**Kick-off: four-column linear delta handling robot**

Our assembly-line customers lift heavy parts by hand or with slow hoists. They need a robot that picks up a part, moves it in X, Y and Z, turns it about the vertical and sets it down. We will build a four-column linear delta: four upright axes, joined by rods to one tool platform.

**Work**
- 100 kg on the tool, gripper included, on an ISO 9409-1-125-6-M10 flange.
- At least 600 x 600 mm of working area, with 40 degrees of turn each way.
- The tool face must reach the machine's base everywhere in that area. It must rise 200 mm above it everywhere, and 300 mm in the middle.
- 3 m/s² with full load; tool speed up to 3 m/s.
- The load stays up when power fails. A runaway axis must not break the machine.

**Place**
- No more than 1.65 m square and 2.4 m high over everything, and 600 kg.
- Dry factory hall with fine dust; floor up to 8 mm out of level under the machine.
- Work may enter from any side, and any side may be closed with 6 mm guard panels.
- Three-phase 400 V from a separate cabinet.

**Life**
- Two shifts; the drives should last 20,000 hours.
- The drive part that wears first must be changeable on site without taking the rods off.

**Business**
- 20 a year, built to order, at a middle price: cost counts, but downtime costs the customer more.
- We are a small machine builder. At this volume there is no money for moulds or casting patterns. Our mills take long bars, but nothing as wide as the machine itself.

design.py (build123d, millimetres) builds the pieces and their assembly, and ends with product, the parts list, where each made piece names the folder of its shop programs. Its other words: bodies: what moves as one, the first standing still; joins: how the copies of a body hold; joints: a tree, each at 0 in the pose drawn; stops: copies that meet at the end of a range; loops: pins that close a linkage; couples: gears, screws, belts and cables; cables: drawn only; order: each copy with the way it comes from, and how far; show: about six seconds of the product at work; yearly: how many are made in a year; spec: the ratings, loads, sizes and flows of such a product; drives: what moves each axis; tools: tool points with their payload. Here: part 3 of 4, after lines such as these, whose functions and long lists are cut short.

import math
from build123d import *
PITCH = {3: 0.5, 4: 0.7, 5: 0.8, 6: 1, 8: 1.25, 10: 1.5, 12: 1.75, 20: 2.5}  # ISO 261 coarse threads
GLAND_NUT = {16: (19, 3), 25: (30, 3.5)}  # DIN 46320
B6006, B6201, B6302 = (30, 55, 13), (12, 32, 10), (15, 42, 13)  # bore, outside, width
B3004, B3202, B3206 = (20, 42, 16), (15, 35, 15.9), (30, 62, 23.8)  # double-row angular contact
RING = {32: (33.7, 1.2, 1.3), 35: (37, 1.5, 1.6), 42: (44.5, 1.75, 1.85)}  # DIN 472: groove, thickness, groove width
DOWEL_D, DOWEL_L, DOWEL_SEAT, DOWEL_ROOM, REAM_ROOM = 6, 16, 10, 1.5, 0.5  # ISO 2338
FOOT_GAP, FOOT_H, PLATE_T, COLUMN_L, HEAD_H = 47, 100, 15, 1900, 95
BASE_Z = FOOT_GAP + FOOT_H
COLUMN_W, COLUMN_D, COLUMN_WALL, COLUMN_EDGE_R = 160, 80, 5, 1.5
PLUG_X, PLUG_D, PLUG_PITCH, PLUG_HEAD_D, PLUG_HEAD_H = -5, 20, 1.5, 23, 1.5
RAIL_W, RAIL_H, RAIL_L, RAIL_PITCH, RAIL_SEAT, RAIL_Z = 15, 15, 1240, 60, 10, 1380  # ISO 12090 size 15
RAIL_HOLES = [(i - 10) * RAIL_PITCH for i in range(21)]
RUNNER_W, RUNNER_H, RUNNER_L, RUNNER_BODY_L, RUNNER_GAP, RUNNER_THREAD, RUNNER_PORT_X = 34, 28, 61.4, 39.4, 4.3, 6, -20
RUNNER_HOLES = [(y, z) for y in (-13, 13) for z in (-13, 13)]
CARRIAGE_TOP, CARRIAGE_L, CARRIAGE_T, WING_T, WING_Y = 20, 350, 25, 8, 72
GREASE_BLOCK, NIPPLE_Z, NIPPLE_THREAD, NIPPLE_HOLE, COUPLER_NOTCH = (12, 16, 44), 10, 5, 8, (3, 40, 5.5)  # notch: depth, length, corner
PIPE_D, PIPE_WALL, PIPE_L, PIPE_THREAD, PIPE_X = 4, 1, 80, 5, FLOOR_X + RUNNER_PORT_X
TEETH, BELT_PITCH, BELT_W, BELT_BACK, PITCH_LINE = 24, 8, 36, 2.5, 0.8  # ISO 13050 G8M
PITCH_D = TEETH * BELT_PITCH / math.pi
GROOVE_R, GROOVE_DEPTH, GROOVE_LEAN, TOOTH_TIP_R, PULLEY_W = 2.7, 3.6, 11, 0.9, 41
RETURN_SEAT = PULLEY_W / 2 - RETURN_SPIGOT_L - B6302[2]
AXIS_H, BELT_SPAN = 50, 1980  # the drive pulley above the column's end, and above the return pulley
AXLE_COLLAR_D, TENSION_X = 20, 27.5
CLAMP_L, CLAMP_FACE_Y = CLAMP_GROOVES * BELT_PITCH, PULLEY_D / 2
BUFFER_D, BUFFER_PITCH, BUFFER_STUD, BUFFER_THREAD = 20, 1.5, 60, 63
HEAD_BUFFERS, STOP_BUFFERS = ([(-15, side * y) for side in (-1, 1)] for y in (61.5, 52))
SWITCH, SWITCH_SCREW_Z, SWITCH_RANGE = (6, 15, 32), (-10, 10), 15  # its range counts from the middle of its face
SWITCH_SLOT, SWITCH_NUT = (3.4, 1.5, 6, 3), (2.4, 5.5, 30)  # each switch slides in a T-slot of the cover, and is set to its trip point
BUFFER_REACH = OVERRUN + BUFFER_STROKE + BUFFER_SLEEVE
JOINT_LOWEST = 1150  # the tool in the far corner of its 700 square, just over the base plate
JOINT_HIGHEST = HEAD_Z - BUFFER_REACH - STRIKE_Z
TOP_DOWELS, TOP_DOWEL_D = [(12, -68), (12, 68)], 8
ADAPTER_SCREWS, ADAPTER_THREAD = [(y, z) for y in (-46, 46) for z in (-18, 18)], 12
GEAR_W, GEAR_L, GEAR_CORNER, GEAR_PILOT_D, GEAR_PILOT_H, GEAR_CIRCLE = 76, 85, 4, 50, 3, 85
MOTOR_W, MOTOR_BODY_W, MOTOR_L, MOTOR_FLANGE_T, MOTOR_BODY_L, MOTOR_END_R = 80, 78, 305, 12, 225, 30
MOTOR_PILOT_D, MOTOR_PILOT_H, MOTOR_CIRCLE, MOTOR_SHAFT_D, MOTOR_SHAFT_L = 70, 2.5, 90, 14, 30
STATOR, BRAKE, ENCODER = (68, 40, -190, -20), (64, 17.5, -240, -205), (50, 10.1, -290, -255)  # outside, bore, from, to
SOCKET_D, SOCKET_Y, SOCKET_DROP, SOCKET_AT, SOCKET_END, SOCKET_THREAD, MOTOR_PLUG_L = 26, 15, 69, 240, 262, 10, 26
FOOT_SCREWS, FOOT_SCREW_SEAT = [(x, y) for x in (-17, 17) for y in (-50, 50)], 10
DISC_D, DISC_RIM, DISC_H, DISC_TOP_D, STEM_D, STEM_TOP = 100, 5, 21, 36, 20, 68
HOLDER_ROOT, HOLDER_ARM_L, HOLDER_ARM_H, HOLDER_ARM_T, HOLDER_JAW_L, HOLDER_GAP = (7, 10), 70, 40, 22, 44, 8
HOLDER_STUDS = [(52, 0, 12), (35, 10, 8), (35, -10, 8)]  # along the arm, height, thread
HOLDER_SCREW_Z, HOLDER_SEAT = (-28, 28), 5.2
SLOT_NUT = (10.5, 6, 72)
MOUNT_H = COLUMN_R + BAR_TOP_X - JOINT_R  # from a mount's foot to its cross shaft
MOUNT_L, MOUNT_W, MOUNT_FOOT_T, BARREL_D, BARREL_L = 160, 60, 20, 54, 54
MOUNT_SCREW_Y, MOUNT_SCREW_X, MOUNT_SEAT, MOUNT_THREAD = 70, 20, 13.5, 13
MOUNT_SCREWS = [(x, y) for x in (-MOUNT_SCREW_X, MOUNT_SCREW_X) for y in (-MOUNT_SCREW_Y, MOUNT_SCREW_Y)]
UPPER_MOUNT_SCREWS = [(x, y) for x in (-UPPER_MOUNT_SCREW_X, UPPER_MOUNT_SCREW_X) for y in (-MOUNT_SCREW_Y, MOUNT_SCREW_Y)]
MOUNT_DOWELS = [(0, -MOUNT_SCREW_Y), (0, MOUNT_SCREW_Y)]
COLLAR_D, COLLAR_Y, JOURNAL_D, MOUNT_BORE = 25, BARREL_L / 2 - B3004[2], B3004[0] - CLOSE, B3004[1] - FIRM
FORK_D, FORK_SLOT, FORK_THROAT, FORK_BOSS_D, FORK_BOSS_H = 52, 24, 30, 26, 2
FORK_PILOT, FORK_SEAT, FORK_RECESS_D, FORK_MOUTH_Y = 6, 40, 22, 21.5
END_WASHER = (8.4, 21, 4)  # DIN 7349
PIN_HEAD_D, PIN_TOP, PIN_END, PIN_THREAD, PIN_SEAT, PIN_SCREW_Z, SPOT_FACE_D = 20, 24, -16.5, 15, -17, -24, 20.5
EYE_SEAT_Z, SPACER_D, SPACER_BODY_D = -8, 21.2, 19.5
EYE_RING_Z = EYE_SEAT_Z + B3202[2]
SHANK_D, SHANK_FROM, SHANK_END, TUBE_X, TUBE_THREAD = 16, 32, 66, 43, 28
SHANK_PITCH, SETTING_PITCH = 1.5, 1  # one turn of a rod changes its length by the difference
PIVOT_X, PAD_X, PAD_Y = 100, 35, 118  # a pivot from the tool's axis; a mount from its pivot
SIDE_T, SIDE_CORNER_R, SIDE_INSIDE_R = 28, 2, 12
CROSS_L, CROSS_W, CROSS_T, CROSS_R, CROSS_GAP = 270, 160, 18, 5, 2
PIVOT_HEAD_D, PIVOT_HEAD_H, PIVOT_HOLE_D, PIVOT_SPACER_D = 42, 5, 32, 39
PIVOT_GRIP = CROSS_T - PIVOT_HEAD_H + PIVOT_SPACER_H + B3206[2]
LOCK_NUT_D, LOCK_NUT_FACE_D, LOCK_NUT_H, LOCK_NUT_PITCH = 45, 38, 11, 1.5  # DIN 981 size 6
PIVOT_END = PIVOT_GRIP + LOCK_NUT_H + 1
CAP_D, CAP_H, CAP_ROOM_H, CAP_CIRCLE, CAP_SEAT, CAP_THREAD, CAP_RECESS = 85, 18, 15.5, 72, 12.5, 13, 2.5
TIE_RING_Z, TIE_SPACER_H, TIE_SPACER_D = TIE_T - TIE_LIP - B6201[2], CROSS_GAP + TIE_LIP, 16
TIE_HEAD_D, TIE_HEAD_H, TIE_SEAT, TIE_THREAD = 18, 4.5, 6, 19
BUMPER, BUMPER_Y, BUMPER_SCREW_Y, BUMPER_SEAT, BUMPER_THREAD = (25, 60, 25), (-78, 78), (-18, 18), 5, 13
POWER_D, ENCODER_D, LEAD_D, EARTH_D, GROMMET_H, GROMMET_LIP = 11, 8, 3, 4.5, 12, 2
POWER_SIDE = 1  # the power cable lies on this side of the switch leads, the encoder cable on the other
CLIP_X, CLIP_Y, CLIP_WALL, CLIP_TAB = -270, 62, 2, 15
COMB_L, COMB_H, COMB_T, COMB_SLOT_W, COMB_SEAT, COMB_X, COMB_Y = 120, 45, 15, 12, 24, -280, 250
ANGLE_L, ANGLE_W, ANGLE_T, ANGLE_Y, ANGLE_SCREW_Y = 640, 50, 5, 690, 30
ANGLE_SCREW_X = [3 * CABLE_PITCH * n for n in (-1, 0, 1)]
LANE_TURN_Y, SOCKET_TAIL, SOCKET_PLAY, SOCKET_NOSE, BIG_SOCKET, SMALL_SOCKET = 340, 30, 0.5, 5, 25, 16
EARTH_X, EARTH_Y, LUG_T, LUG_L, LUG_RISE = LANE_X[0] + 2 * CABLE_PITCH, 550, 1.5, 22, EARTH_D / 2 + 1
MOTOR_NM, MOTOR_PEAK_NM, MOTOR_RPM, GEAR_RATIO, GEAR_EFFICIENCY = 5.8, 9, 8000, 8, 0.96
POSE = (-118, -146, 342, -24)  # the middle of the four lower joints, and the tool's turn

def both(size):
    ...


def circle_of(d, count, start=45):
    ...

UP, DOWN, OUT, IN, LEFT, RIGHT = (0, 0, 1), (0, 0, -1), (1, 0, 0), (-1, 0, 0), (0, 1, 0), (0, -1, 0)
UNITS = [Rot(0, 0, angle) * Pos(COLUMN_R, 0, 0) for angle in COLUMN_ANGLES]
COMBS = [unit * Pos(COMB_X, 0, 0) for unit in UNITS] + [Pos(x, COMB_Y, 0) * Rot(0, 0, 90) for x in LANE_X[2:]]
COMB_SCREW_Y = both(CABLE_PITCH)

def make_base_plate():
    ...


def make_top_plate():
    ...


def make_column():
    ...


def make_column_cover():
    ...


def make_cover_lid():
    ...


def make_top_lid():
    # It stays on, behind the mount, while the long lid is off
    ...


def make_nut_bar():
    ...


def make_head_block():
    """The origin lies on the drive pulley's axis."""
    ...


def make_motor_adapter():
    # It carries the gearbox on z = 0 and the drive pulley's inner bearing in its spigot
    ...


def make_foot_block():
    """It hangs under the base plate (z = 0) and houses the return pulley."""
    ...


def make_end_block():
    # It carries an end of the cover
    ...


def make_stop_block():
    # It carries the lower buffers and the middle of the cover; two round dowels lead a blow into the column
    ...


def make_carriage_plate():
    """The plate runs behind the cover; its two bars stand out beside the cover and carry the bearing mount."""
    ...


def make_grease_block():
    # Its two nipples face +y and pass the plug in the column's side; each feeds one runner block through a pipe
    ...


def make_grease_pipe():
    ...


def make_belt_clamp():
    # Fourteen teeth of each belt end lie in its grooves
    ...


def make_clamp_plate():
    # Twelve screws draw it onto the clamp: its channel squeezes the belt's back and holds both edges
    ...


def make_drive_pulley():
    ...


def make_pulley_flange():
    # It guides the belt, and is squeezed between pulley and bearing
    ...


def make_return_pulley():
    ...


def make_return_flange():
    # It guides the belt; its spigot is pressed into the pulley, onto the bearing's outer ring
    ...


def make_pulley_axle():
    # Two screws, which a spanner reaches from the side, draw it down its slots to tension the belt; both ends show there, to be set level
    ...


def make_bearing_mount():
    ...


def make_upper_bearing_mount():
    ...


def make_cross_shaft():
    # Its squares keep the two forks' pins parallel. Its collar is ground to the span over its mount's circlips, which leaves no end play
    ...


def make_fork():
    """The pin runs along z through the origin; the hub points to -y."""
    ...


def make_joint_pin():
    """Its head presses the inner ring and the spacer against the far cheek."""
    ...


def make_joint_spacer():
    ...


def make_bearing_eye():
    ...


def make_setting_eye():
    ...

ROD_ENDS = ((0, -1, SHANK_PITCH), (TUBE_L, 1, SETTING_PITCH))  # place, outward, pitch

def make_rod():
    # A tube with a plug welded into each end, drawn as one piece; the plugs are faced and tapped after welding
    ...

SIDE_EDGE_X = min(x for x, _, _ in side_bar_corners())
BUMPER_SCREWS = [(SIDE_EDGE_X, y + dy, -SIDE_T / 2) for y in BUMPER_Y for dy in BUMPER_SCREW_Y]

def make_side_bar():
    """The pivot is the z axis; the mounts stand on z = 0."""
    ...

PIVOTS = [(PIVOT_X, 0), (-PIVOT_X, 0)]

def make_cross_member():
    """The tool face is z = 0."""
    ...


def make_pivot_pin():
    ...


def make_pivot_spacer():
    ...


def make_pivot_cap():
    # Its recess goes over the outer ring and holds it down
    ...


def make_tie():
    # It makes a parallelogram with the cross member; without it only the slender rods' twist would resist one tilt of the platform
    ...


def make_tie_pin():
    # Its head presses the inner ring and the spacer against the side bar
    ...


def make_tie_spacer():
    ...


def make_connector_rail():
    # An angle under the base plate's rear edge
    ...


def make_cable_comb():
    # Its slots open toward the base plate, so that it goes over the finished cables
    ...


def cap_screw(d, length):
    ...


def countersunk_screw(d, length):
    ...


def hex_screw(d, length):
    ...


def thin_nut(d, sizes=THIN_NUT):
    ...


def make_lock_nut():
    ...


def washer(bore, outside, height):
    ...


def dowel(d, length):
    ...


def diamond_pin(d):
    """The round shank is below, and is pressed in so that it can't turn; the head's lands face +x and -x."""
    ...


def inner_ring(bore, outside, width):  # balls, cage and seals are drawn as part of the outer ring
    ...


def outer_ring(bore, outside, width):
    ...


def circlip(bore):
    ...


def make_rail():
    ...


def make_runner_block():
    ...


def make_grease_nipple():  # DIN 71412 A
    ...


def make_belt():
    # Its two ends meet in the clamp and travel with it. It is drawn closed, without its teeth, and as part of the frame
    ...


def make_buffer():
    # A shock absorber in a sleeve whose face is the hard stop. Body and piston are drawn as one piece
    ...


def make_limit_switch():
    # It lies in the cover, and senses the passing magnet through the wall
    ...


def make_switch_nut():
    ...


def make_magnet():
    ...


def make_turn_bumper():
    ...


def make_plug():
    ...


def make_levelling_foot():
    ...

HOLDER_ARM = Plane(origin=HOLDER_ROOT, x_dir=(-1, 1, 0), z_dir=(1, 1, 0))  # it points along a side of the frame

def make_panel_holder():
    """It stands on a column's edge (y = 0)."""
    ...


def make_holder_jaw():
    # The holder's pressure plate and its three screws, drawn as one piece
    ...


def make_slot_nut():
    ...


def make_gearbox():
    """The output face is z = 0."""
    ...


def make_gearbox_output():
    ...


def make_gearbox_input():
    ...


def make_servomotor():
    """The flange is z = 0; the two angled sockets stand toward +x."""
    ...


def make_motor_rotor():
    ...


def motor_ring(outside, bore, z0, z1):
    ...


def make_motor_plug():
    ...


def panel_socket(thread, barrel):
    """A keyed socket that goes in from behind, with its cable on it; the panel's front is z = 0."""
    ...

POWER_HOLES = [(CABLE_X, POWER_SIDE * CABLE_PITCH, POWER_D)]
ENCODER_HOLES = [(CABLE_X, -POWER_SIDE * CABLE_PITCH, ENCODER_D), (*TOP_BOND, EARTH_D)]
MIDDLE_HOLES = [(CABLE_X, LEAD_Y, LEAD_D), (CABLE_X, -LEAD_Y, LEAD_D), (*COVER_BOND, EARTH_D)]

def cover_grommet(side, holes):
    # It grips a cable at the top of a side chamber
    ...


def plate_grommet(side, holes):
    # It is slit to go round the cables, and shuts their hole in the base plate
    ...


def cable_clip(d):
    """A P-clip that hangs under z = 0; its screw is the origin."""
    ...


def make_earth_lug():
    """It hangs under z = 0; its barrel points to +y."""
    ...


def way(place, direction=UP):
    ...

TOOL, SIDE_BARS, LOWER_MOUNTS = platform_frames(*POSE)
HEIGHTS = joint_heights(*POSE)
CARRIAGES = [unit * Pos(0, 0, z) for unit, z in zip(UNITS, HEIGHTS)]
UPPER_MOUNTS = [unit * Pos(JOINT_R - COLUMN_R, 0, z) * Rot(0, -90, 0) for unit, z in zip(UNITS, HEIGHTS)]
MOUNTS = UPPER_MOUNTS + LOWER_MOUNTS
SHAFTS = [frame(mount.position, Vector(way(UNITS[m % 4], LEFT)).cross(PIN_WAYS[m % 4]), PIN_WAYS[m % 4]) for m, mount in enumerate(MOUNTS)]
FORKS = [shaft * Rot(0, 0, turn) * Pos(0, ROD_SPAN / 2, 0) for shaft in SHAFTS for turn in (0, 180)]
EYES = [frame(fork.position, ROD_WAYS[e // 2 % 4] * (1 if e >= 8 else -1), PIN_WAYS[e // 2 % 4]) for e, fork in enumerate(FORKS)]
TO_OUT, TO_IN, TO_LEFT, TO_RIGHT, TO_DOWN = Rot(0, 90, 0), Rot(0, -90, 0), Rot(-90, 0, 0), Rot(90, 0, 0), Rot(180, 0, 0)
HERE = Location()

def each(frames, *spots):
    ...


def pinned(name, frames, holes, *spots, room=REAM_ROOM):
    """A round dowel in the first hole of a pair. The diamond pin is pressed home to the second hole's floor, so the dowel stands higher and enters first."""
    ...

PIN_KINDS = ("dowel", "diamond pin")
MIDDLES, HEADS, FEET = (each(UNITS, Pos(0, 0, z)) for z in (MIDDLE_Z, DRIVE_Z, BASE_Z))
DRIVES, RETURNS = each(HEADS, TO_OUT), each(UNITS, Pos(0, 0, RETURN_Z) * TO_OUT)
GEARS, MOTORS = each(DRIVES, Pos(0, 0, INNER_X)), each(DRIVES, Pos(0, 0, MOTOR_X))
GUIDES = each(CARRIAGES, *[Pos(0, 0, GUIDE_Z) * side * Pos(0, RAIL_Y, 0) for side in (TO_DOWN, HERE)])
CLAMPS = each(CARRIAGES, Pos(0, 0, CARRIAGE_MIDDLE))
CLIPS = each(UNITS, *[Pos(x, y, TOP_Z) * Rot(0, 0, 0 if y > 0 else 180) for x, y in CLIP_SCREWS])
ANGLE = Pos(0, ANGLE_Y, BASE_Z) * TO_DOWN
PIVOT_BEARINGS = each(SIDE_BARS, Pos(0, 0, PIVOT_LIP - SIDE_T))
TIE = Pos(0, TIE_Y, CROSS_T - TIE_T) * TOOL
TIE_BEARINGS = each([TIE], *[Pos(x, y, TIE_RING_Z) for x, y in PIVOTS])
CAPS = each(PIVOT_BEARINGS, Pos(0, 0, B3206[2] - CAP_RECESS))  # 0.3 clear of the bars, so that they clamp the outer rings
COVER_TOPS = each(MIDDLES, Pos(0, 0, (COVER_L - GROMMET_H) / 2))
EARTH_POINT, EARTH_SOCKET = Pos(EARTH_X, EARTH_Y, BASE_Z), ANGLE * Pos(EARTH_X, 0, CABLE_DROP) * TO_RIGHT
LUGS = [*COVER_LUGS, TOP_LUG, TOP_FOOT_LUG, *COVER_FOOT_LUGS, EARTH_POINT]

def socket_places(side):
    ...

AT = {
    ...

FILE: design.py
    "Foot screw": each(UNITS, *[Pos(x, y, FOOT_GAP + FOOT_SCREW_SEAT) * TO_DOWN for x, y in FOOT_SCREWS]),
    "Levelling foot": UNITS,
    "Foot nut": each(UNITS, Pos(0, 0, FOOT_GAP) * TO_DOWN * Rot(0, 0, 30)),
    "Return pulley": RETURNS,
    "Return flange": each(RETURNS, *[end * Pos(0, 0, PULLEY_W / 2) for end in (HERE, TO_DOWN)]),
    "Pulley axle": RETURNS,
    "Return bearing inner": each(RETURNS, *[end * Pos(0, 0, RETURN_SEAT) for end in (HERE, TO_DOWN)]),
    "Return bearing outer": each(RETURNS, *[end * Pos(0, 0, RETURN_SEAT) for end in (HERE, TO_DOWN)]),
    "Return circlip": each(RETURNS, *[end * Pos(0, 0, RETURN_SEAT - RING[B6302[1]][1]) for end in (HERE, TO_DOWN)]),
    "Tension screw": each(UNITS, *[Pos(x, 0, FOOT_GAP) * TO_DOWN for x in (-TENSION_X, TENSION_X)]),
    "Upper bearing mount": UPPER_MOUNTS,
    "Bearing mount": LOWER_MOUNTS,
    "Mount screw": [mount * Pos(x, y, MOUNT_SEAT - MOUNT_H) for m, mount in enumerate(MOUNTS) for x, y in (UPPER_MOUNT_SCREWS, MOUNT_SCREWS)[m // 4]],
    **pinned("Mount", MOUNTS, MOUNT_DOWELS, Pos(0, 0, DOWEL_L / 2 - MOUNT_H) * TO_DOWN),
    "Mount circlip": each(MOUNTS, *[end * Pos(0, 0, COLLAR_Y - RING[B3004[1]][1]) for end in (TO_LEFT, TO_RIGHT)]),
    "Mount bearing outer": each(MOUNTS, *[end * Pos(0, 0, COLLAR_Y) for end in (TO_LEFT, TO_RIGHT)]),
    "Mount bearing inner": each(SHAFTS, *[end * Pos(0, 0, COLLAR_Y) for end in (TO_LEFT, TO_RIGHT)]),
    "Cross shaft": each(SHAFTS, TO_LEFT),
    "Fork": FORKS,
    "Fork washer": each(FORKS, Pos(0, -FORK_SEAT, 0) * TO_LEFT),
    "Fork screw": each(FORKS, Pos(0, END_WASHER[2] - FORK_SEAT, 0) * TO_LEFT),
    "Joint pin": FORKS,
    "Joint spacer": each(FORKS, Pos(0, 0, -FORK_SLOT / 2)),
    "Pin screw": each(FORKS, Pos(0, 0, PIN_SCREW_Z) * TO_DOWN),
    "Eye bearing inner": each(FORKS, Pos(0, 0, EYE_SEAT_Z)),
    "Eye bearing outer": each(EYES, Pos(0, 0, EYE_SEAT_Z)),
    "Eye circlip": each(EYES, Pos(0, 0, EYE_RING_Z)),
    "Bearing eye": EYES[:8],
    "Setting eye": EYES[8:],
    "Rod nut": each(EYES[:8], Pos(TUBE_X, 0, 0) * TO_IN),
    "Setting nut": each(EYES[8:], Pos(TUBE_X, 0, 0) * TO_IN),
    "Rod": each(EYES[:8], Pos(TUBE_X, 0, 0) * TO_OUT),
    "Side bar": SIDE_BARS,
    "Turn bumper": each(SIDE_BARS, *[Pos(SIDE_EDGE_X, y, -SIDE_T / 2) for y in BUMPER_Y]),
    "Bumper screw": each(SIDE_BARS, *[Pos(x - BUMPER_SEAT, y, z) * TO_IN for x, y, z in BUMPER_SCREWS]),
    "Cross member": [TOOL],
    "Pivot pin": each([TOOL], *[Pos(x, y, PIVOT_HEAD_H) for x, y in PIVOTS]),
    "Pivot spacer": each([TOOL], *[Pos(x, y, CROSS_T) for x, y in PIVOTS]),
    "Pivot bearing inner": PIVOT_BEARINGS,
    "Pivot bearing outer": PIVOT_BEARINGS,
    "Pivot nut": each(PIVOT_BEARINGS, Pos(0, 0, B3206[2])),
    "Pivot cap": CAPS,
    "Cap screw": each(CAPS, *[Pos(x, y, CAP_SEAT) for x, y in circle_of(CAP_CIRCLE, 4)]),
    "Tie": [TIE],
    "Tie bearing inner": TIE_BEARINGS,
    "Tie bearing outer": TIE_BEARINGS,
    "Tie circlip": each(TIE_BEARINGS, TO_DOWN),
    "Tie pin": TIE_BEARINGS,
    "Tie spacer": each(TIE_BEARINGS, Pos(0, 0, B6201[2] + TIE_SPACER_H) * TO_DOWN),

    "Tie screw": each(TIE_BEARINGS, Pos(0, 0, -TIE_HEAD_H) * TO_DOWN),
    "Power grommet": COVER_TOPS,
    "Encoder grommet": COVER_TOPS,
    "Plate grommet": FEET,
    "Power plate grommet": FEET,
    "Encoder plate grommet": FEET,
    "Power clip": CLIPS[::2],
    "Encoder clip": CLIPS[1::2],
    "Clip screw": each(CLIPS, Pos(0, 0, -CLIP_WALL) * TO_DOWN),
    "Cable comb": each(COMBS, Pos(0, 0, BASE_Z)),
    "Comb screw": each(COMBS, *[Pos(0, y, BASE_Z - COMB_SEAT) * TO_DOWN for y in COMB_SCREW_Y]),
    "Connector rail": [ANGLE],
    "Connector screw": each([ANGLE], *[Pos(x, ANGLE_SCREW_Y, ANGLE_T) for x in ANGLE_SCREW_X]),
    "Power socket": socket_places(POWER_SIDE),
    "Encoder socket": socket_places(-POWER_SIDE),
    "Switch socket": socket_places(0),
    "Earth socket": [EARTH_SOCKET],
    "Socket nut": socket_places(1) + socket_places(-1),
    "Small socket nut": socket_places(0) + [EARTH_SOCKET],
    "Earth lug": LUGS,
    "Earth screw": each(LUGS, Pos(0, 0, -LUG_T) * TO_DOWN),
}


def placed(name, piece):
    return [place * piece for place in AT[name]]


if __name__ == "__main__":
    assembly = Compound(children=[
        *placed("Base plate", make_base_plate()),  # Base plate
        *placed("Column screw", countersunk_screw(8, 35)),  # Column screw
        *placed("Leg screw", countersunk_screw(6, 30)),  # Leg screw
        *placed("Column", make_column()),  # Column
        *placed("Column dowel", dowel(DOWEL_D, DOWEL_L)),  # Column dowel
        *placed("Column diamond pin", diamond_pin(DOWEL_D)),  # Column diamond pin
        *placed("Plug", make_plug()),  # Plug
        *placed("Slot nut", make_slot_nut()),  # Slot nut
        *placed("Holder screw", cap_screw(6, 14)),  # Holder screw
        *placed("Panel holder", make_panel_holder()),  # Panel holder
        *placed("Holder jaw", make_holder_jaw()),  # Holder jaw
        *placed("Nut bar", make_nut_bar()),  # Nut bar
        *placed("Rail screw", cap_screw(4, 16)),  # Rail screw
        *placed("Rail", make_rail()),  # Rail
        *placed("Stop screw", cap_screw(4, 30)),  # Stop screw
        *placed("Stop block", make_stop_block()),  # Stop block
        *placed("Stop dowel", dowel(DOWEL_D, DOWEL_L)),  # Stop dowel
        *placed("Head screw", cap_screw(8, 100)),  # Head screw
        *placed("Head leg screw", cap_screw(6, 100)),  # Head leg screw
        *placed("Head block", make_head_block()),  # Head block
        *placed("Top screw", countersunk_screw(8, 30)),  # Top screw
        *placed("Top dowel", dowel(TOP_DOWEL_D, DOWEL_L)),  # Top dowel
        *placed("Top diamond pin", diamond_pin(TOP_DOWEL_D)),  # Top diamond pin
        *placed("Top plate", make_top_plate()),  # Top plate
        *placed("End screw", cap_screw(5, 25)),  # End screw
        *placed("End block", make_end_block()),  # End block
        *placed("Cover screw", cap_screw(5, 16)),  # Cover screw
        *placed("Column cover", make_column_cover()),  # Column cover
        *placed("Cover lid", make_cover_lid()),  # Cover lid
        *placed("Top lid", make_top_lid()),  # Top lid
        *placed("Buffer", make_buffer()),  # Buffer
        *placed("Switch screw", countersunk_screw(3, 10)),  # Switch screw
        *placed("Limit switch", make_limit_switch()),  # Limit switch
        *placed("Switch nut", make_switch_nut()),  # Switch nut
        *placed("Carriage plate", make_carriage_plate()),  # Carriage plate
        *placed("Runner screw", cap_screw(4, 12)),  # Runner screw
        *placed("Runner block", make_runner_block()),  # Runner block
        *placed("Grease block", make_grease_block()),  # Grease block
        *placed("Grease pipe", make_grease_pipe()),  # Grease pipe
        *placed("Grease nipple", make_grease_nipple()),  # Grease nipple
        *placed("Magnet", make_magnet()),  # Magnet
        *placed("Anchor screw", countersunk_screw(6, 25)),  # Anchor screw
        *placed("Belt clamp", make_belt_clamp()),  # Belt clamp
        *placed("Clamp screw", cap_screw(5, 25)),  # Clamp screw
        *placed("Clamp plate", make_clamp_plate()),  # Clamp plate
        *placed("Adapter screw", countersunk_screw(6, 20)),  # Adapter screw
        *placed("Motor adapter", make_motor_adapter()),  # Motor adapter
        *placed("Gearbox screw", countersunk_screw(6, 20)),  # Gearbox screw
        *placed("Gearbox", make_gearbox()),  # Gearbox
        *placed("Gearbox output", make_gearbox_output()),  # Gearbox output
        *placed("Gearbox input", make_gearbox_input()),  # Gearbox input
        *placed("Drive pulley", make_drive_pulley()),  # Drive pulley
        *placed("Drive bearing inner", inner_ring(*B6006)),  # Drive bearing inner
        *placed("Drive bearing outer", outer_ring(*B6006)),  # Drive bearing outer
        *placed("Pulley flange", make_pulley_flange()),  # Pulley flange
        *placed("Motor screw", cap_screw(5, 20)),  # Motor screw
        *placed("Servomotor", make_servomotor()),  # Servomotor
        *placed("Motor rotor", make_motor_rotor()),  # Motor rotor
        *placed("Motor stator", motor_ring(*STATOR)),  # Motor stator
        *placed("Motor brake", motor_ring(*BRAKE)),  # Motor brake
        *placed("Motor encoder", motor_ring(*ENCODER)),  # Motor encoder
        *placed("Power plug", make_motor_plug()),  # Power plug
        *placed("Encoder plug", make_motor_plug()),  # Encoder plug
        *placed("Foot screw", cap_screw(8, 100)),  # Foot screw
        *placed("Foot block", make_foot_block()),  # Foot block
        *placed("Levelling foot", make_levelling_foot()),  # Levelling foot
        *placed("Foot nut", thin_nut(STEM_D)),  # Foot nut
        *placed("Tension screw", hex_screw(5, 90)),  # Tension screw
        *placed("Pulley axle", make_pulley_axle()),  # Pulley axle
        *placed("Return pulley", make_return_pulley()),  # Return pulley
        *placed("Return flange", make_return_flange()),  # Return flange
        *placed("Return bearing inner", inner_ring(*B6302)),  # Return bearing inner
        *placed("Return bearing outer", outer_ring(*B6302)),  # Return bearing outer
        *placed("Return circlip", circlip(B6302[1])),  # Return circlip
        *placed("Belt", make_belt()),  # Belt
        *placed("Upper bearing mount", make_upper_bearing_mount()),  # Upper bearing mount
        *placed("Bearing mount", make_bearing_mount()),  # Bearing mount
        *placed("Mount screw", cap_screw(6, 25)),  # Mount screw
        *placed("Mount dowel", dowel(DOWEL_D, DOWEL_L)),  # Mount dowel
        *placed("Mount diamond pin", diamond_pin(DOWEL_D)),  # Mount diamond pin
        *placed("Mount circlip", circlip(B3004[1])),  # Mount circlip
        *placed("Mount bearing outer", outer_ring(*B3004)),  # Mount bearing outer
        *placed("Mount bearing inner", inner_ring(*B3004)),  # Mount bearing inner
        *placed("Cross shaft", make_cross_shaft()),  # Cross shaft
        *placed("Fork", make_fork()),  # Fork
        *placed("Fork washer", washer(*END_WASHER)),  # Fork washer
        *placed("Fork screw", cap_screw(8, 16)),  # Fork screw
        *placed("Joint pin", make_joint_pin()),  # Joint pin
        *placed("Joint spacer", make_joint_spacer()),  # Joint spacer
        *placed("Pin screw", countersunk_screw(8, 20)),  # Pin screw
        *placed("Eye bearing inner", inner_ring(*B3202)),  # Eye bearing inner
        *placed("Eye bearing outer", outer_ring(*B3202)),  # Eye bearing outer
        *placed("Eye circlip", circlip(B3202[1])),  # Eye circlip
        *placed("Bearing eye", make_bearing_eye()),  # Bearing eye
        *placed("Setting eye", make_setting_eye()),  # Setting eye
        *placed("Rod nut", thin_nut(SHANK_D)),  # Rod nut
        *placed("Setting nut", thin_nut(SHANK_D)),  # Setting nut
        *placed("Rod", make_rod()),  # Rod
        *placed("Side bar", make_side_bar()),  # Side bar
        *placed("Turn bumper", make_turn_bumper()),  # Turn bumper
        *placed("Bumper screw", cap_screw(5, 16)),  # Bumper screw
        *placed("Cross member", make_cross_member()),  # Cross member
        *placed("Pivot pin", make_pivot_pin()),  # Pivot pin
        *placed("Pivot spacer", make_pivot_spacer()),  # Pivot spacer
        *placed("Pivot bearing inner", inner_ring(*B3206)),  # Pivot bearing inner
        *placed("Pivot bearing outer", outer_ring(*B3206)),  # Pivot bearing outer
        *placed("Pivot nut", make_lock_nut()),  # Pivot nut
        *placed("Pivot cap", make_pivot_cap()),  # Pivot cap
        *placed("Cap screw", cap_screw(5, 25)),  # Cap screw
        *placed("Tie", make_tie()),  # Tie
        *placed("Tie bearing inner", inner_ring(*B6201)),  # Tie bearing inner
        *placed("Tie bearing outer", outer_ring(*B6201)),  # Tie bearing outer
        *placed("Tie circlip", circlip(B6201[1])),  # Tie circlip
        *placed("Tie pin", make_tie_pin()),  # Tie pin
        *placed("Tie spacer", make_tie_spacer()),  # Tie spacer
        *placed("Tie screw", countersunk_screw(6, 35)),  # Tie screw
        *placed("Power grommet", cover_grommet(POWER_SIDE, POWER_HOLES)),  # Power grommet
        *placed("Encoder grommet", cover_grommet(-POWER_SIDE, ENCODER_HOLES)),  # Encoder grommet
        *placed("Plate grommet", plate_grommet(0, MIDDLE_HOLES)),  # Plate grommet
        *placed("Power plate grommet", plate_grommet(POWER_SIDE, POWER_HOLES)),  # Power plate grommet
        *placed("Encoder plate grommet", plate_grommet(-POWER_SIDE, ENCODER_HOLES)),  # Encoder plate grommet
        *placed("Power clip", cable_clip(POWER_D)),  # Power clip
        *placed("Encoder clip", cable_clip(ENCODER_D)),  # Encoder clip
        *placed("Clip screw", cap_screw(5, 8)),  # Clip screw
        *placed("Cable comb", make_cable_comb()),  # Cable comb
        *placed("Comb screw", cap_screw(5, 30)),  # Comb screw
        *placed("Connector rail", make_connector_rail()),  # Connector rail
        *placed("Connector screw", cap_screw(5, 10)),  # Connector screw
        *placed("Power socket", panel_socket(BIG_SOCKET, 23)),  # Power socket
        *placed("Encoder socket", panel_socket(BIG_SOCKET, 23)),  # Encoder socket
        *placed("Switch socket", panel_socket(SMALL_SOCKET, 12)),  # Switch socket
        *placed("Earth socket", panel_socket(SMALL_SOCKET, 12)),  # Earth socket
        *placed("Socket nut", thin_nut(BIG_SOCKET, GLAND_NUT)),  # Socket nut
        *placed("Small socket nut", thin_nut(SMALL_SOCKET, GLAND_NUT)),  # Small socket nut
        *placed("Earth lug", make_earth_lug()),  # Earth lug
        *placed("Earth screw", cap_screw(5, 8)),  # Earth screw
    ])


# ================================================================ product
def every(*names):
    return [f"{name}-{i + 1}" for name in names for i in range(len(AT[name]))]


def share(count, index, *names):
    """The copies that belong to one of so many like sub-assemblies."""
    return [copy for name in names for copy in every(name)[index * len(AT[name]) // count:(index + 1) * len(AT[name]) // count]]


def made(name, material, finish, **more):
    return {name: {"folder": name.lower().replace(" ", "_"), "material": material, "finish": finish, **more}}


def bought(what, *names, **more):
    return {name: {"bought": what, **more} for name in names}


def thread(male, d, pitch, start, end):
    return {"male": male, "d": d, "pitch": pitch, "from": start, "to": end}


def stud_threads(male):
    return [thread(male, d, PITCH[d], *[tuple(HOLDER_ARM.from_local_coords((u, v, w / 2))) for w in (HOLDER_ARM_T, HOLDER_GAP)]) for u, v, d in HOLDER_STUDS]


def locked(size, *names, **more):
    return bought(f"{size} with locking patch", *names, **more)


def bearing(name, what, grams):
    return {**bought(what, f"{name} inner", finish="steel", material="bearing steel 100Cr6", grams=round(0.35 * grams)),
            **bought(what, f"{name} outer", finish="steel", material="bearing steel 100Cr6", grams=round(0.65 * grams))}


AL, HARD_AL, EXTRUDED, TOUGH, FREE = "aluminium 6061-T6", "aluminium 7075-T6", "aluminium 6063-T6", "alloy steel 42CrMo4", "free-cutting steel 11SMnPb30"
BLACK, DARK, GREY, BRIGHT = "#232420 anodised", "#33342f anodised", "#8a8c88 anodised", "#f2f2ee anodised"
BLACK_PAINT, RED, BLUED = "#232420 paint", "#8c2f27 paint", "blackened steel"
MOTOR = "synchronous servomotor, 80 frame, 400 V 11.7 A, 7 Nm at stall, 5.8 Nm at 3000 rpm, 8000 rpm at most, with 24 V holding brake 8 Nm and safety-rated multi-turn absolute encoder"
GEARBOX = "planetary gearbox 8:1, 76 square, 55 Nm, 85 Nm peak, 190 Nm in an emergency stop, with clamp hub"
HOLDER = "panel holder 45 deg, die-cast, for 6 mm guard panels"

pieces = {
    **made("Base plate", "mild steel S235", "#77797c paint"),
    **made("Top plate", AL, BRIGHT),
    **made("Column", EXTRUDED, GREY, threads=[thread(False, PLUG_D, PLUG_PITCH, *[[PLUG_X, side * (COLUMN_W / 2 - y), 0] for y in (0, COLUMN_WALL)]) for side in (1, -1)]),
    **made("Column cover", EXTRUDED, DARK),
    **made("Cover lid", "PVC", "#33342f plastic"),
    **made("Top lid", "PVC", "#33342f plastic"),
    **made("Nut bar", "mild steel S235", "steel"),
    **made("Head block", AL, BLACK, threads=[thread(False, BUFFER_D, BUFFER_PITCH, [x, y, -AXIS_H], [x, y, BUFFER_THREAD - AXIS_H]) for x, y in HEAD_BUFFERS]),
    **made("Motor adapter", AL, BLACK),
    **made("Foot block", AL, BLACK),
    **made("End block", AL, BLACK),
    **made("Stop block", AL, BLACK, threads=[thread(False, BUFFER_D, BUFFER_PITCH, [x, y, 0], [x, y, -BUFFER_THREAD]) for x, y in STOP_BUFFERS]),
    **made("Carriage plate", AL, BLACK),
    **made("Grease block", AL, BLACK),
    **made("Grease pipe", "brass C260", "brass", threads=[thread(True, PIPE_D, PITCH[PIPE_D], [0, 0, 0], [0, 0, PIPE_THREAD + 1])]),
    **made("Belt clamp", AL, "aluminium"),
    **made("Clamp plate", "steel C45", BLUED),
    **made("Drive pulley", HARD_AL, GREY),
    **made("Pulley flange", FREE, BLUED),
    **made("Return pulley", HARD_AL, GREY),
    **made("Return flange", FREE, BLUED),
    **made("Pulley axle", TOUGH, BLUED),
    **made("Upper bearing mount", AL, DARK),
    **made("Bearing mount", AL, DARK),
    **made("Cross shaft", TOUGH, BLUED),
    **made("Fork", HARD_AL, DARK),
    **made("Joint pin", TOUGH, BLUED),
    **made("Joint spacer", FREE, BLUED),
    **made("Bearing eye", "steel C45", BLUED, threads=[thread(True, SHANK_D, SHANK_PITCH, [SHANK_END, 0, 0], [SHANK_FROM, 0, 0])]),
    **made("Setting eye", "steel C45", BLUED, threads=[thread(True, SHANK_D, SETTING_PITCH, [SHANK_END, 0, 0], [SHANK_FROM, 0, 0])]),
    **made("Rod", "structural steel S355", BLACK_PAINT, threads=[thread(False, SHANK_D, pitch, [0, 0, z], [0, 0, z - outward * TUBE_THREAD]) for z, outward, pitch in ROD_ENDS]),
    **made("Side bar", AL, DARK),
    **made("Cross member", AL, DARK),
    **made("Pivot pin", TOUGH, BLUED, threads=[thread(True, B3206[0], LOCK_NUT_PITCH, [0, 0, PIVOT_END], [0, 0, PIVOT_GRIP - 1])]),
    **made("Pivot spacer", FREE, BLUED),
    **made("Pivot cap", AL, DARK),
    **made("Tie", AL, DARK),
    **made("Tie pin", TOUGH, BLUED),
    **made("Tie spacer", FREE, BLUED),
    **made("Connector rail", EXTRUDED, "aluminium"),
    **made("Cable comb", "acetal (POM)", "black plastic"),
    **bought(MOTOR, "Servomotor", finish=RED, material=AL, grams=1700,
             threads=[thread(True, 23, 1, [SOCKET_DROP, y, -SOCKET_END - SOCKET_THREAD], [SOCKET_DROP, y, -SOCKET_END]) for y in (-SOCKET_Y, SOCKET_Y)]),
    **bought(MOTOR, "Motor stator", finish="copper", grams=2600),
    **bought(MOTOR, "Motor rotor", finish="steel", grams=1600),
    **bought(MOTOR, "Motor brake", finish=BLUED, grams=650),
    **bought(MOTOR, "Motor encoder", finish="black plastic", grams=120),
    **bought(GEARBOX, "Gearbox", finish=RED, material=AL, grams=1500,
             threads=[thread(False, 6, 1, [x, y, 0], [x, y, -ADAPTER_THREAD]) for x, y in circle_of(GEAR_CIRCLE, 4)]
             + [thread(False, 5, 0.8, [x, y, -GEAR_L], [x, y, MOTOR_FLANGE_T - GEAR_L]) for x, y in circle_of(MOTOR_CIRCLE, 4)]),
    **bought(GEARBOX, "Gearbox output", finish="steel", grams=550),
    **bought(GEARBOX, "Gearbox input", finish="steel", grams=200),
    **bought("toothed belt G8M x 36, polyurethane with carbon cords and faced teeth, 4800 N working load, 4152 long", "Belt", finish="black rubber", material="TPU", grams=700),
    **bought("profile rail, size 15 x 1240", "Rail", finish="steel", material="bearing steel 100Cr6", grams=1750),
    **bought("ball runner block, size 15, with wipers", "Runner block", finish="steel", material="bearing steel 100Cr6", grams=180,
             threads=[thread(False, 4, 0.7, [-RUNNER_H, y, z], [RUNNER_THREAD - RUNNER_H, y, z]) for y, z in RUNNER_HOLES]
             + [thread(False, 4, 0.7, [RUNNER_PORT_X, 0, RUNNER_L / 2], [RUNNER_PORT_X, 0, RUNNER_L / 2 - RUNNER_THREAD])]),
    **bought("grease nipple DIN 71412 A M6", "Grease nipple", finish="zinc steel", material=FREE, threads=[thread(True, 6, 1, [0, 0, -NIPPLE_THREAD], [0, 0, 0])]),
    **bearing("Drive bearing", "ball bearing 6006-2RS 30x55x13", 120),
    **bearing("Return bearing", "ball bearing 6302-2RS 15x42x13", 82),
    **bearing("Eye bearing", "double-row angular contact ball bearing 3202-2RS 15x35x15.9", 66),
    **bearing("Mount bearing", "double-row angular contact ball bearing 3004-2RS 20x42x16", 85),
    **bearing("Pivot bearing", "double-row angular contact ball bearing 3206-2RS 30x62x23.8", 290),
    **bought("BEARING 6201", "Tie bearing inner", "Tie bearing outer"),
    **bought("circlip DIN 472 32x1.2", "Tie circlip", finish=BLUED, material="spring steel", flexible=True),
    **bought("circlip DIN 472 35x1.5", "Eye circlip", finish=BLUED, material="spring steel", flexible=True),
    **bought("circlip DIN 472 42x1.75", "Mount circlip", "Return circlip", finish=BLUED, material="spring steel", flexible=True),
    **bought("hydraulic emergency shock absorber M20x1.5, stroke 50, 200 J, 4 kN, self-compensating, with stop sleeve", "Buffer", finish=BLUED, material="steel C45", grams=290,
             threads=[thread(True, BUFFER_D, BUFFER_PITCH, [0, 0, -BUFFER_STUD], [0, 0, 0])]),
    **bought("polyurethane bumper 60 x 25 x 25, 90 Shore A, with two steel bushes", "Turn bumper", finish="black rubber", material="TPU", grams=50),
    **bought("flat magnetic switch 32 x 15 x 6, 15 mm range, 24 V, normally closed, with lead", "Limit switch", finish="black plastic", material="PA6", grams=6),
    **bought("slot nut 5.5 x 2.4, brass, two threads M3", "Switch nut", finish="brass", material="brass",
             threads=[thread(False, 3, 0.5, [0, 0, z], [SWITCH_NUT[0], 0, z]) for z in SWITCH_SCREW_Z]),
    **bought("bar magnet NdFeB 50 x 10 x 5", "Magnet", finish="chrome", grams=19),
    **bought("levelling foot 100, M20", "Levelling foot", finish=BLUED, material="mild steel S235", threads=[thread(True, STEM_D, 2.5, [0, 0, STEM_TOP], [0, 0, DISC_H + 12])]),
    **bought(HOLDER, "Panel holder", finish=BLACK_PAINT, material="aluminium A380", threads=stud_threads(False)),
    **bought(HOLDER, "Holder jaw", finish="zinc steel", material="mild steel S235", threads=stud_threads(True)),
    **bought("slot nut 6, two threads M6", "Slot nut", finish="zinc steel", material="mild steel S235",
             threads=[thread(False, 6, 1, [0, 0, z], [0, -SLOT_NUT[1], z]) for z in HOLDER_SCREW_Z]),
    **bought("blanking plug M20x1.5", "Plug", finish="black plastic", material="PA6", threads=[thread(True, PLUG_D, PLUG_PITCH, [0, 0, -COLUMN_WALL], [0, 0, 0])]),
    **bought("split grommet 12 x 17 for a cable of 11", "Power grommet", finish="black rubber", material="rubber NBR"),
    **bought("split grommet 12 x 17 for cables of 8 and 4.5", "Encoder grommet", finish="black rubber", material="rubber NBR"),
    **bought("split grommet 28 for cables of 3, 3 and 4.5", "Plate grommet", finish="black rubber", material="rubber NBR"),
    **bought("split grommet 28 for a cable of 11", "Power plate grommet", finish="black rubber", material="rubber NBR"),
    **bought("split grommet 28 for cables of 8 and 4.5", "Encoder plate grommet", finish="black rubber", material="rubber NBR"),
    **bought("cable P-clip 11", "Power clip", finish="grey plastic", material="PA6"),
    **bought("cable P-clip 8", "Encoder clip", finish="grey plastic", material="PA6"),
    **bought("M23 power plug, 8 poles, 630 V 30 A", "Power plug", finish=RED, grams=70, threads=[thread(False, 23, 1, [0, 0, 0], [0, 0, -SOCKET_THREAD - 2])]),
    **bought("M23 signal plug, 12 poles", "Encoder plug", finish=RED, grams=60, threads=[thread(False, 23, 1, [0, 0, 0], [0, 0, -SOCKET_THREAD - 2])]),
    **bought("M23 power socket with gland, 8 poles, 630 V 30 A", "Power socket", finish="chrome", grams=90, threads=[thread(True, BIG_SOCKET, 1.5, [0, 0, SOCKET_NOSE], [0, 0, -ANGLE_T])]),
    **bought("M23 signal socket with gland, 12 poles", "Encoder socket", finish="chrome", grams=80, threads=[thread(True, BIG_SOCKET, 1.5, [0, 0, SOCKET_NOSE], [0, 0, -ANGLE_T])]),
    **bought("M12 socket with gland, 4 poles, 24 V", "Switch socket", finish="chrome", grams=30, threads=[thread(True, SMALL_SOCKET, 1.5, [0, 0, SOCKET_NOSE], [0, 0, -ANGLE_T])]),
    **bought("earth socket with gland, 1 pole, for 6 mm2", "Earth socket", finish="chrome", grams=35, threads=[thread(True, SMALL_SOCKET, 1.5, [0, 0, SOCKET_NOSE], [0, 0, -ANGLE_T])]),
    **bought("ring terminal M5 for 6 mm2, toothed", "Earth lug", finish="zinc steel", material="brass"),
    **bought("gland nut DIN 46320 M25x1.5", "Socket nut", finish="chrome", material="brass", threads=[thread(False, BIG_SOCKET, 1.5, [0, 0, 0], [0, 0, GLAND_NUT[BIG_SOCKET][1]])]),
    **bought("gland nut DIN 46320 M16x1.5", "Small socket nut", finish="chrome", material="brass", threads=[thread(False, SMALL_SOCKET, 1.5, [0, 0, 0], [0, 0, GLAND_NUT[SMALL_SOCKET][1]])]),
    **bought("self-locking slotted nut M30x1.5", "Pivot nut", finish="zinc steel", material="steel C45",
             threads=[thread(False, B3206[0], LOCK_NUT_PITCH, [0, 0, 0], [0, 0, LOCK_NUT_H])]),
    **locked("ISO4762 M4x12", "Runner screw"),
    **locked("ISO4762 M4x16", "Rail screw"),
    **locked("ISO4762 M4x30", "Stop screw"),
    **locked("ISO4762 M5x8", "Clip screw"),
    **bought("ISO4762 M5x8", "Earth screw", finish="zinc steel"),
    **locked("ISO4762 M5x10", "Connector screw"),
    **locked("ISO4762 M5x16", "Cover screw", "Bumper screw"),
    **locked("ISO4762 M5x20", "Motor screw"),
    **locked("ISO4762 M5x25", "Clamp screw", "End screw", "Cap screw"),
    **locked("ISO4762 M5x30", "Comb screw"),
    **locked("ISO4017 M5x90", "Tension screw"),
    **locked("ISO4762 M6x14", "Holder screw", finish=BLUED),
    **locked("ISO4762 M6x25", "Mount screw"),
    **locked("ISO4762 M6x100", "Head leg screw"),
    **locked("ISO4762 M8x16", "Fork screw"),
    **locked("ISO4762 M8x100", "Head screw", "Foot screw"),
    **locked("ISO10642 M3x10", "Switch screw"),
    **locked("ISO10642 M6x20", "Adapter screw", "Gearbox screw"),
    **locked("ISO10642 M6x25", "Anchor screw"),
    **locked("ISO10642 M6x30", "Leg screw"),
    **locked("ISO10642 M6x35", "Tie screw", finish=BLUED),
    **locked("ISO10642 M8x20", "Pin screw", finish=BLUED),
    **locked("ISO10642 M8x30", "Top screw", finish="zinc steel"),
    **locked("ISO10642 M8x35", "Column screw"),
    **bought("ISO2338 6x16", "Mount dowel", "Column dowel", "Stop dowel"),
    **bought("ISO2338 8x16", "Top dowel"),
    **bought("diamond locating pin 6 x 16, hardened and ground, shank s6, head 5.96", "Mount diamond pin", "Column diamond pin", finish="steel", material="bearing steel 100Cr6"),
    **bought("diamond locating pin 8 x 16, hardened and ground, shank s6, head 7.96", "Top diamond pin", finish="steel", material="bearing steel 100Cr6"),
    # The two fine-pitch nuts are sold as DIN 439 B, with the outside sizes of ISO 4035
    **bought("ISO4035 M16x1.5", "Rod nut", finish=BLUED),
    **bought("ISO4035 M16x1", "Setting nut", finish=BLUED),
    **bought("ISO4035 M20", "Foot nut", finish=BLUED),
    **bought("washer DIN 7349 8.4 x 21 x 4, captive on its screw", "Fork washer", finish="zinc steel", material="steel C45"),
}

# ---------------------------------------------------------------- what moves
MOUNT_KINDS = ("Upper bearing mount", "Bearing mount")  # on a carriage, and on the platform
ON_MOUNT = ("Mount screw", "Mount dowel", "Mount diamond pin", "Mount circlip", "Mount bearing outer")
ON_SHAFT = ("Cross shaft", "Mount bearing inner", "Fork", "Fork washer", "Fork screw", "Joint pin", "Joint spacer", "Pin screw", "Eye bearing inner")
ON_EYE = ("Eye bearing outer", "Eye circlip")
EYE_KINDS = (("Bearing eye", "Rod nut"), ("Setting eye", "Setting nut"))  # at the upper and at the lower end of a rod
ON_CARRIAGE = ("Carriage plate", "Runner block", "Grease block", "Grease pipe", "Grease nipple", "Runner screw", "Magnet", "Belt clamp", "Clamp plate", "Clamp screw", "Anchor screw")
BARS, BAR_OF = ("right bar", "left bar"), (0, 1, 1, 0)
TURN_STOP = math.degrees(math.acos((BUMPER[0] - SIDE_EDGE_X) / PIVOT_X))
TURN_RANGE = [round(side * TURN_STOP - POSE[3], 1) for side in (-1, 1)]
NEWTONS_PER_NM = GEAR_RATIO * GEAR_EFFICIENCY / (PITCH_D / 2000)

bodies = {"frame": ["Base plate-1"], "tie": every("Tie", "Tie bearing outer", "Tie circlip"),
          "cross member": every("Cross member", "Pivot pin", "Pivot spacer", "Pivot bearing inner", "Pivot nut")}
for b, bar in enumerate(BARS):
    bodies[bar] = share(2, b, "Side bar", "Turn bumper", "Bumper screw", "Pivot bearing outer", "Pivot cap", "Cap screw", "Tie pin", "Tie spacer", "Tie bearing inner", "Tie screw")
joints, loops, couples, drives = [], [], [], []


def hinge(name, on, moves, place, axis=UP, closes_loop=False, rows=(0,), **more):
    if closes_loop:  # a bearing that closes a loop is listed as one or two points on its axis
        loops.extend({"between": [on, moves], "at": tuple((place * Pos(Vector(axis) * row)).position), "axis": way(place, axis)} for row in rows)
    else:
        joints.append({"name": name, "type": "hinge", "on": on, "moves": moves, "at": tuple(place.position), "axis": way(place, axis), **more})


for k in range(4):
    n = k + 1
    carriage, upper, lower = f"carriage {n}", f"upper shaft {n}", f"lower shaft {n}"
    pulley, idler, rotor = f"drive pulley {n}", f"return pulley {n}", f"rotor {n}"
    bodies[carriage] = share(4, k, *ON_CARRIAGE, MOUNT_KINDS[0]) + share(8, k, *ON_MOUNT)
    bodies[pulley] = share(4, k, "Drive pulley", "Pulley flange", "Drive bearing inner", "Gearbox output")
    bodies[idler] = share(4, k, "Return pulley", "Return flange", "Return bearing outer", "Return circlip")
    bodies[rotor] = share(4, k, "Motor rotor", "Gearbox input")
    bodies[upper], bodies[lower] = share(8, k, *ON_SHAFT), share(8, k + 4, *ON_SHAFT)
    bodies[BARS[BAR_OF[k]]] += share(4, k, MOUNT_KINDS[1]) + share(8, k + 4, *ON_MOUNT)
    # The four ranges hold together, not singly: the controller also keeps the tool in its 700 square and within 45 degrees each way
    joints.append({"name": carriage, "type": "slide", "on": "frame", "moves": carriage, "at": tuple(CARRIAGES[k].position), "axis": UP,
                   "range": [round(z - HEIGHTS[k]) for z in (JOINT_LOWEST, JOINT_HIGHEST)]})
    for body, place in ((pulley, DRIVES[k]), (idler, RETURNS[k]), (rotor, MOTORS[k])):
        hinge(body, "frame", body, place)
    hinge(upper, carriage, upper, SHAFTS[k], LEFT)
    for e, rod in ((2 * k, f"rod {n}a"), (2 * k + 1, f"rod {n}b")):
        bodies[rod] = share(8, e, "Rod", *EYE_KINDS[0], *EYE_KINDS[1]) + share(16, e, *ON_EYE) + share(16, e + 8, *ON_EYE)
        hinge(rod, upper, rod, FORKS[e])
        hinge(f"lower pin {n}", rod, lower, FORKS[e + 8], closes_loop=e % 2)
    hinge(lower, lower, BARS[BAR_OF[k]], SHAFTS[k + 4], LEFT, closes_loop=k > 1, rows=both(BARREL_L - B3004[2]))
    couples += [  # the pulley drives the carriage, through the belt; a follower is named here whichever way the power flows
        {"follows": pulley, "drive": carriage, "ratio": 360 / (TEETH * BELT_PITCH), "between": [f"Drive pulley-{n}", f"Belt clamp-{n}"], "belt": f"Belt-{n}"},
        {"follows": idler, "drive": pulley, "between": [f"Return pulley-{n}", f"Drive pulley-{n}"], "belt": f"Belt-{n}"},
        {"follows": rotor, "drive": pulley, "ratio": GEAR_RATIO, "between": [f"Gearbox input-{n}", f"Gearbox output-{n}"], "unit": True}]
    drives.append({"joint": carriage, "by": [f"Motor stator-{n}", f"Motor rotor-{n}"], "rated": round(MOTOR_NM * NEWTONS_PER_NM),
                   "peak": round(MOTOR_PEAK_NM * NEWTONS_PER_NM), "speed": MOTOR_RPM / 60 / GEAR_RATIO * TEETH * BELT_PITCH, "brake": True})
for b, bar in enumerate(BARS):
    hinge("tool turn", bar, "cross member", PIVOT_BEARINGS[b], closes_loop=b, rows=(0.25 * B3206[2], 0.75 * B3206[2]), range=TURN_RANGE)
    hinge("tie", bar, "tie", TIE_BEARINGS[b], closes_loop=b, rows=(B6201[2] / 2,))
stops = [{"joint": "tool turn", "at": end, "between": every("Turn bumper")[i::2]} for end, i in zip(TURN_RANGE, (1, 0))]


def joined(kind, name, *hosts):
    """Each copy of a piece with the copy of its host that it belongs to."""
    copies, seats = every(name), every(*hosts)
    return [[copy, seats[i * len(seats) // len(copies)], kind] for i, copy in enumerate(copies)]


PLATE_GROMMETS = ("Plate grommet", "Power plate grommet", "Encoder plate grommet")
PIN_HOSTS = {"Top": ["Head block"], "Mount": MOUNT_KINDS, "Column": ["Column"]}
joins = [
    *joined("press", "Power grommet", "Column cover"), *joined("press", "Encoder grommet", "Column cover"),
    *[join for name in PLATE_GROMMETS for join in joined("press", name, "Base plate")],
    *joined("snap", "Cover lid", "Column cover"), *joined("snap", "Top lid", "Column cover"),
    # A dowel m6 is tapped into its hole H7, which is short of a press, and then lies shut in between two blind holes.
    # A stop's second dowel goes in from the front, and is glued as well
    *joined("press", "Stop dowel", "Stop block"),
    *[join for name, hosts in PIN_HOSTS.items() for kind in PIN_KINDS for join in joined("press", f"{name} {kind}", *hosts)],
    *joined("glue", "Magnet", "Carriage plate"), *joined("glue", "Grease pipe", "Grease block"),
    *joined("clamp", "Gearbox input", "Motor rotor"), *joined("press", "Pivot pin", "Cross member"),
    *joined("press", "Drive bearing inner", "Drive pulley"), *joined("press", "Return bearing outer", "Return pulley"), *joined("press", "Return flange", "Return pulley"),
    *joined("press", "Mount bearing outer", *MOUNT_KINDS), *joined("press", "Eye bearing outer", "Bearing eye", "Setting eye"),
    *joined("press", "Tie bearing outer", "Tie"),
]


# ---------------------------------------------------------------- order of assembly
# The base plate lies levelled on trestles until the frame is closed and the belts are tensioned, and the platform on a stand until all rods are pinned;
# neither is listed
FROM_INSIDE = 400  # clear of the columns

CLAMP_SLIDE = (CARRIAGE_L + CLAMP_L) / 2 + 10


def put(copies, place=HERE, direction=UP, travel=60):
    return {"put": copies, "from": way(place, direction), "travel": travel}


def group(name, first, *steps):
    return {"group": name, "steps": [{"put": first}, *steps]}


def rings(name, count, index):
    return share(count, index, f"{name} inner", f"{name} outer")


def guide_steps(i):
    """Two runner blocks, piped to the grease block between them."""
    guide, ends = GUIDES[i], ((2 * i, UP), (2 * i + 1, DOWN))
    return group(f"guide {i + 1}", share(8, i, "Grease block"), put(share(8, i, "Grease nipple"), guide, LEFT),
                 *[put(share(16, j, name), guide, end, 20) for j, end in ends for name in ("Grease pipe", "Runner block")])


def column_steps(k):
    """The second rail's screws are tightened as the carriage is run along it; those that the carriage covers are run in loosely before."""
    unit, mine = UNITS[k], lambda *names: share(4, k, *names)
    edges = [step for i, side in ((2 * k, LEFT), (2 * k + 1, RIGHT)) for step in (
        put(share(8, i, "Panel holder", "Holder jaw"), unit, side), put(share(8, i, "Holder screw", "Plug"), unit, side))]
    late = [screw for screw, z in zip(share(8, 2 * k + 1, "Rail screw"), RAIL_HOLES) if abs(RAIL_Z + z - CLAMPS[k].position.Z) > (CARRIAGE_L + RAIL_PITCH) / 2]
    return [
        guide_steps(2 * k), guide_steps(2 * k + 1),
        group(f"carriage {k + 1}", mine("Carriage plate"),
              *[put([f"@guide {i + 1}"], unit, OUT) for i in (2 * k, 2 * k + 1)], put(mine("Runner screw", "Magnet"), unit, IN, 80)),
        group(f"stop {k + 1}", mine("Stop block"), put(share(8, 2 * k, "Stop dowel"), unit, OUT), put(share(8, 2 * k, "Buffer"), travel=80)),
        group(f"column {k + 1}", mine("Column"),
              *[put(share(8, i, "Column dowel", "Column diamond pin"), direction=end) for i, end in ((2 * k, DOWN), (2 * k + 1, UP))],
              put(mine("Nut bar", "Slot nut"), travel=COLUMN_L), *edges,
              put(mine("Rail"), unit, IN, 80), put([screw for screw in mine("Rail screw") if screw not in late], unit, IN, 80),
              put([f"@carriage {k + 1}"], travel=COLUMN_L / 2), put(late, unit, IN, 80),
              put([f"@stop {k + 1}"], unit, IN, 80), put(mine("Stop screw"), unit, IN, 80),
              put(share(8, 2 * k + 1, "Stop dowel"), unit, IN, 80)),
        put(share(8, 2 * k, "End block")), put(share(8, 2 * k, "End screw")),
        put([f"@column {k + 1}"], travel=80), put(mine("Column screw", "Leg screw"), direction=DOWN)]


def head_steps(k):
    axis, mine = DRIVES[k], lambda *names: share(4, k, *names)
    sides = ((2 * k, UP), (2 * k + 1, DOWN))
    return [
        group(f"drive pulley {k + 1}", mine("Drive pulley"),
              *[step for i, side in sides for step in (put(share(8, i, "Pulley flange"), axis, side), put(rings("Drive bearing", 8, i), axis, side))]),
        group(f"gearbox {k + 1}", mine("Motor adapter"), put(mine("Gearbox", "Gearbox output", "Gearbox input"), axis, DOWN), put(mine("Gearbox screw"), axis)),
        group(f"head {k + 1}", mine("Head block"),
              put([f"@drive pulley {k + 1}"], axis, DOWN, 90), put([f"@gearbox {k + 1}"], axis, DOWN), put(mine("Adapter screw"), axis, DOWN),
              *[put(share(8, 2 * k + 1, name), direction=DOWN, travel=80) for name in ("Buffer", "End block", "End screw")], put(mine("Top dowel", "Top diamond pin"))),
        put([f"@head {k + 1}"], travel=BUFFER_REACH), put(mine("Head screw", "Head leg screw"), travel=120)]


def motor_steps(k):
    """The motor's brake is shut without current, so it goes on after the belt, which is wound in by turning the gearbox's hub."""
    axis, mine = DRIVES[k], lambda *names: share(4, k, *names)
    return [
        put(mine("Servomotor", "Motor rotor", "Motor stator", "Motor brake", "Motor encoder"), axis, DOWN),
        *[{"put": share(8, i, "Motor screw"), "path": [way(axis, (0, 0, -30)), way(axis, (0, side * 150, 0))]} for i, side in ((2 * k, 1), (2 * k + 1, -1))]]


def belt_steps(k):
    """The slack belt's ends are drawn out of the column's open front and clamped there. The clamp then slides up behind the carriage, and the belt is tensioned."""
    unit, axle, mine = UNITS[k], RETURNS[k], lambda *names: share(4, k, *names)
    sides = ((2 * k, UP), (2 * k + 1, DOWN))
    return [
        group(f"return pulley {k + 1}", mine("Return pulley"),
              *[put(share(8, i, "Return circlip"), axle, side) for i, side in sides],
              put(rings("Return bearing", 8, 2 * k), axle), put(mine("Pulley axle"), axle, DOWN), put(rings("Return bearing", 8, 2 * k + 1), axle, DOWN),
              *[put(share(8, i, "Return flange"), axle, side) for i, side in sides]),
        group(f"foot {k + 1}", mine("Foot block"), put([f"@return pulley {k + 1}"], travel=80), put(mine("Tension screw"), direction=DOWN, travel=80)),
        put([f"@foot {k + 1}"], direction=DOWN, travel=25), put(mine("Foot screw"), direction=DOWN, travel=110),
        {"put": mine("Belt"), "in_place": "threaded"},
        group(f"clamp {k + 1}", mine("Belt clamp"), put(mine("Clamp plate"), unit, LEFT), put(mine("Clamp screw"), unit, RIGHT)),
        {"put": [f"@clamp {k + 1}"], "path": [(0, 0, -CLAMP_SLIDE), way(unit, (-FROM_INSIDE, 0, 0))]}, put(mine("Anchor screw"), unit, IN, FROM_INSIDE),
        group(f"levelling foot {k + 1}", mine("Levelling foot"), put(mine("Foot nut"))), put([f"@levelling foot {k + 1}"], direction=DOWN, travel=30)]


def cover_steps(k):
    """The finished cables are laid into the open cover, with their plugs and switches on them; then the lids are snapped on."""
    unit, mine = UNITS[k], lambda *names: share(4, k, *names)
    tray = group(f"cover {k + 1}", mine("Column cover"), put(share(8, 2 * k, "Switch nut"), direction=DOWN, travel=COLUMN_L / 2), put(share(8, 2 * k + 1, "Switch nut"), travel=COLUMN_L / 2))
    inside = [[f"@cover {k + 1}"], mine("Cover screw", "Limit switch", "Power grommet", "Encoder grommet") + [f"Earth lug-{k + 1}"],
              mine("Switch screw") + [f"Earth screw-{k + 1}"], mine("Cover lid", "Top lid")]
    past_motor = [way(unit, (-FROM_INSIDE / 2, 0, 0)), way(unit, (0, FROM_INSIDE, 0))]
    return [tray, *[{"put": copies, "path": past_motor} for copies in inside], put(mine("Power plug", "Encoder plug"), DRIVES[k], DOWN, 150),
            *[put(mine(name), direction=DOWN, travel=FROM_INSIDE) for name in ("Power clip", "Encoder clip", "Clip screw")]]


def mount_steps(m):
    mount, sides = MOUNTS[m], ((2 * m, LEFT), (2 * m + 1, RIGHT))
    return [
        group(f"mount {m + 1}", [every(*MOUNT_KINDS)[m]],
              *[put(share(16, i, "Mount circlip"), mount, side, 20) for i, side in sides],
              put(rings("Mount bearing", 16, 2 * m), mount, LEFT, 20), put(share(8, m, "Cross shaft"), mount, RIGHT, 90),
              put(rings("Mount bearing", 16, 2 * m + 1), mount, RIGHT, 45), put(share(8, m, "Mount dowel", "Mount diamond pin"), mount, DOWN)),
        put([f"@mount {m + 1}"], mount, travel=FROM_INSIDE), put(share(8, m, "Mount screw"), mount, travel=FROM_INSIDE),
        *[step for i, side in sides for step in (
            put(share(16, i, "Fork"), mount, side, 30),
            group(f"fork screw {i + 1}", share(16, i, "Fork screw"), put(share(16, i, "Fork washer"), FORKS[i], RIGHT)), put([f"@fork screw {i + 1}"], mount, side, 30))]]


def side_bar_steps(b):
    mounts = [k + 4 for k in range(4) if BAR_OF[k] == b]
    return group(BARS[b], share(2, b, "Side bar"), put(rings("Pivot bearing", 2, b)),
                 *[put(share(2, b, name), SIDE_BARS[b], IN) for name in ("Turn bumper", "Bumper screw")], *[step for m in mounts for step in mount_steps(m)])


def rod_steps(e):
    eyes = [step for i, (eye, nut) in zip((e, e + 8), EYE_KINDS) for step in (
        group(f"eye {i + 1}", share(8, e, eye), put(share(16, i, "Joint spacer"), EYES[i]), put(rings("Eye bearing", 16, i), EYES[i]),
              put(share(16, i, "Eye circlip"), EYES[i]), put(share(8, e, nut), EYES[i], OUT)),
        put([f"@eye {i + 1}"], EYES[i], IN, 30))]
    return [group(f"rod {e + 1}", share(8, e, "Rod"), *eyes), put([f"@rod {e + 1}"], FORKS[e], LEFT, 52)]


def pin_steps(e):
    return [put(share(16, e, "Joint pin"), FORKS[e], travel=150), put(share(16, e, "Pin screw"), FORKS[e], DOWN, 25)]


order = [
    {"put": ["Base plate-1"]},
    *[step for k in range(4) for step in column_steps(k)],
    *[step for k in range(4) for step in head_steps(k) + belt_steps(k) + motor_steps(k)],
    put(["Top plate-1"]), put(every("Top screw")),
    *[step for k in range(4) for step in cover_steps(k)],
    put(every(*PLATE_GROMMETS, "Cable comb", "Connector rail") + every("Earth lug")[4:], direction=DOWN, travel=20),
    put(every("Comb screw", "Connector screw") + every("Earth screw")[4:], direction=DOWN, travel=50),
    put(every("Power socket", "Encoder socket", "Switch socket", "Earth socket"), direction=RIGHT, travel=40), put(every("Socket nut", "Small socket nut"), direction=LEFT),
    *[step for m in range(4) for step in mount_steps(m)],
    side_bar_steps(0), side_bar_steps(1),
    group("tie", ["Tie-1"], *[put(every(*names), direction=DOWN) for names in (["Tie spacer"], ["Tie bearing inner", "Tie bearing outer"], ["Tie circlip"])]),
    group("platform", ["Cross member-1"], put(every("Pivot pin"), direction=DOWN), put(every("Pivot spacer")), put([f"@{BARS[0]}"]), put([f"@{BARS[1]}"]),
          *[put(every(name), travel=30) for name in ("Pivot nut", "Pivot cap", "Cap screw")],
          *[put(copies, direction=DOWN) for copies in (["@tie"], every("Tie pin"), every("Tie screw"))]),
    *rod_steps(0), *pin_steps(0), put(["@platform"], FORKS[0], RIGHT, 52), *pin_steps(8),
    *[step for e in range(1, 8) for step in rod_steps(e) + pin_steps(e) + pin_steps(e + 8)],
]
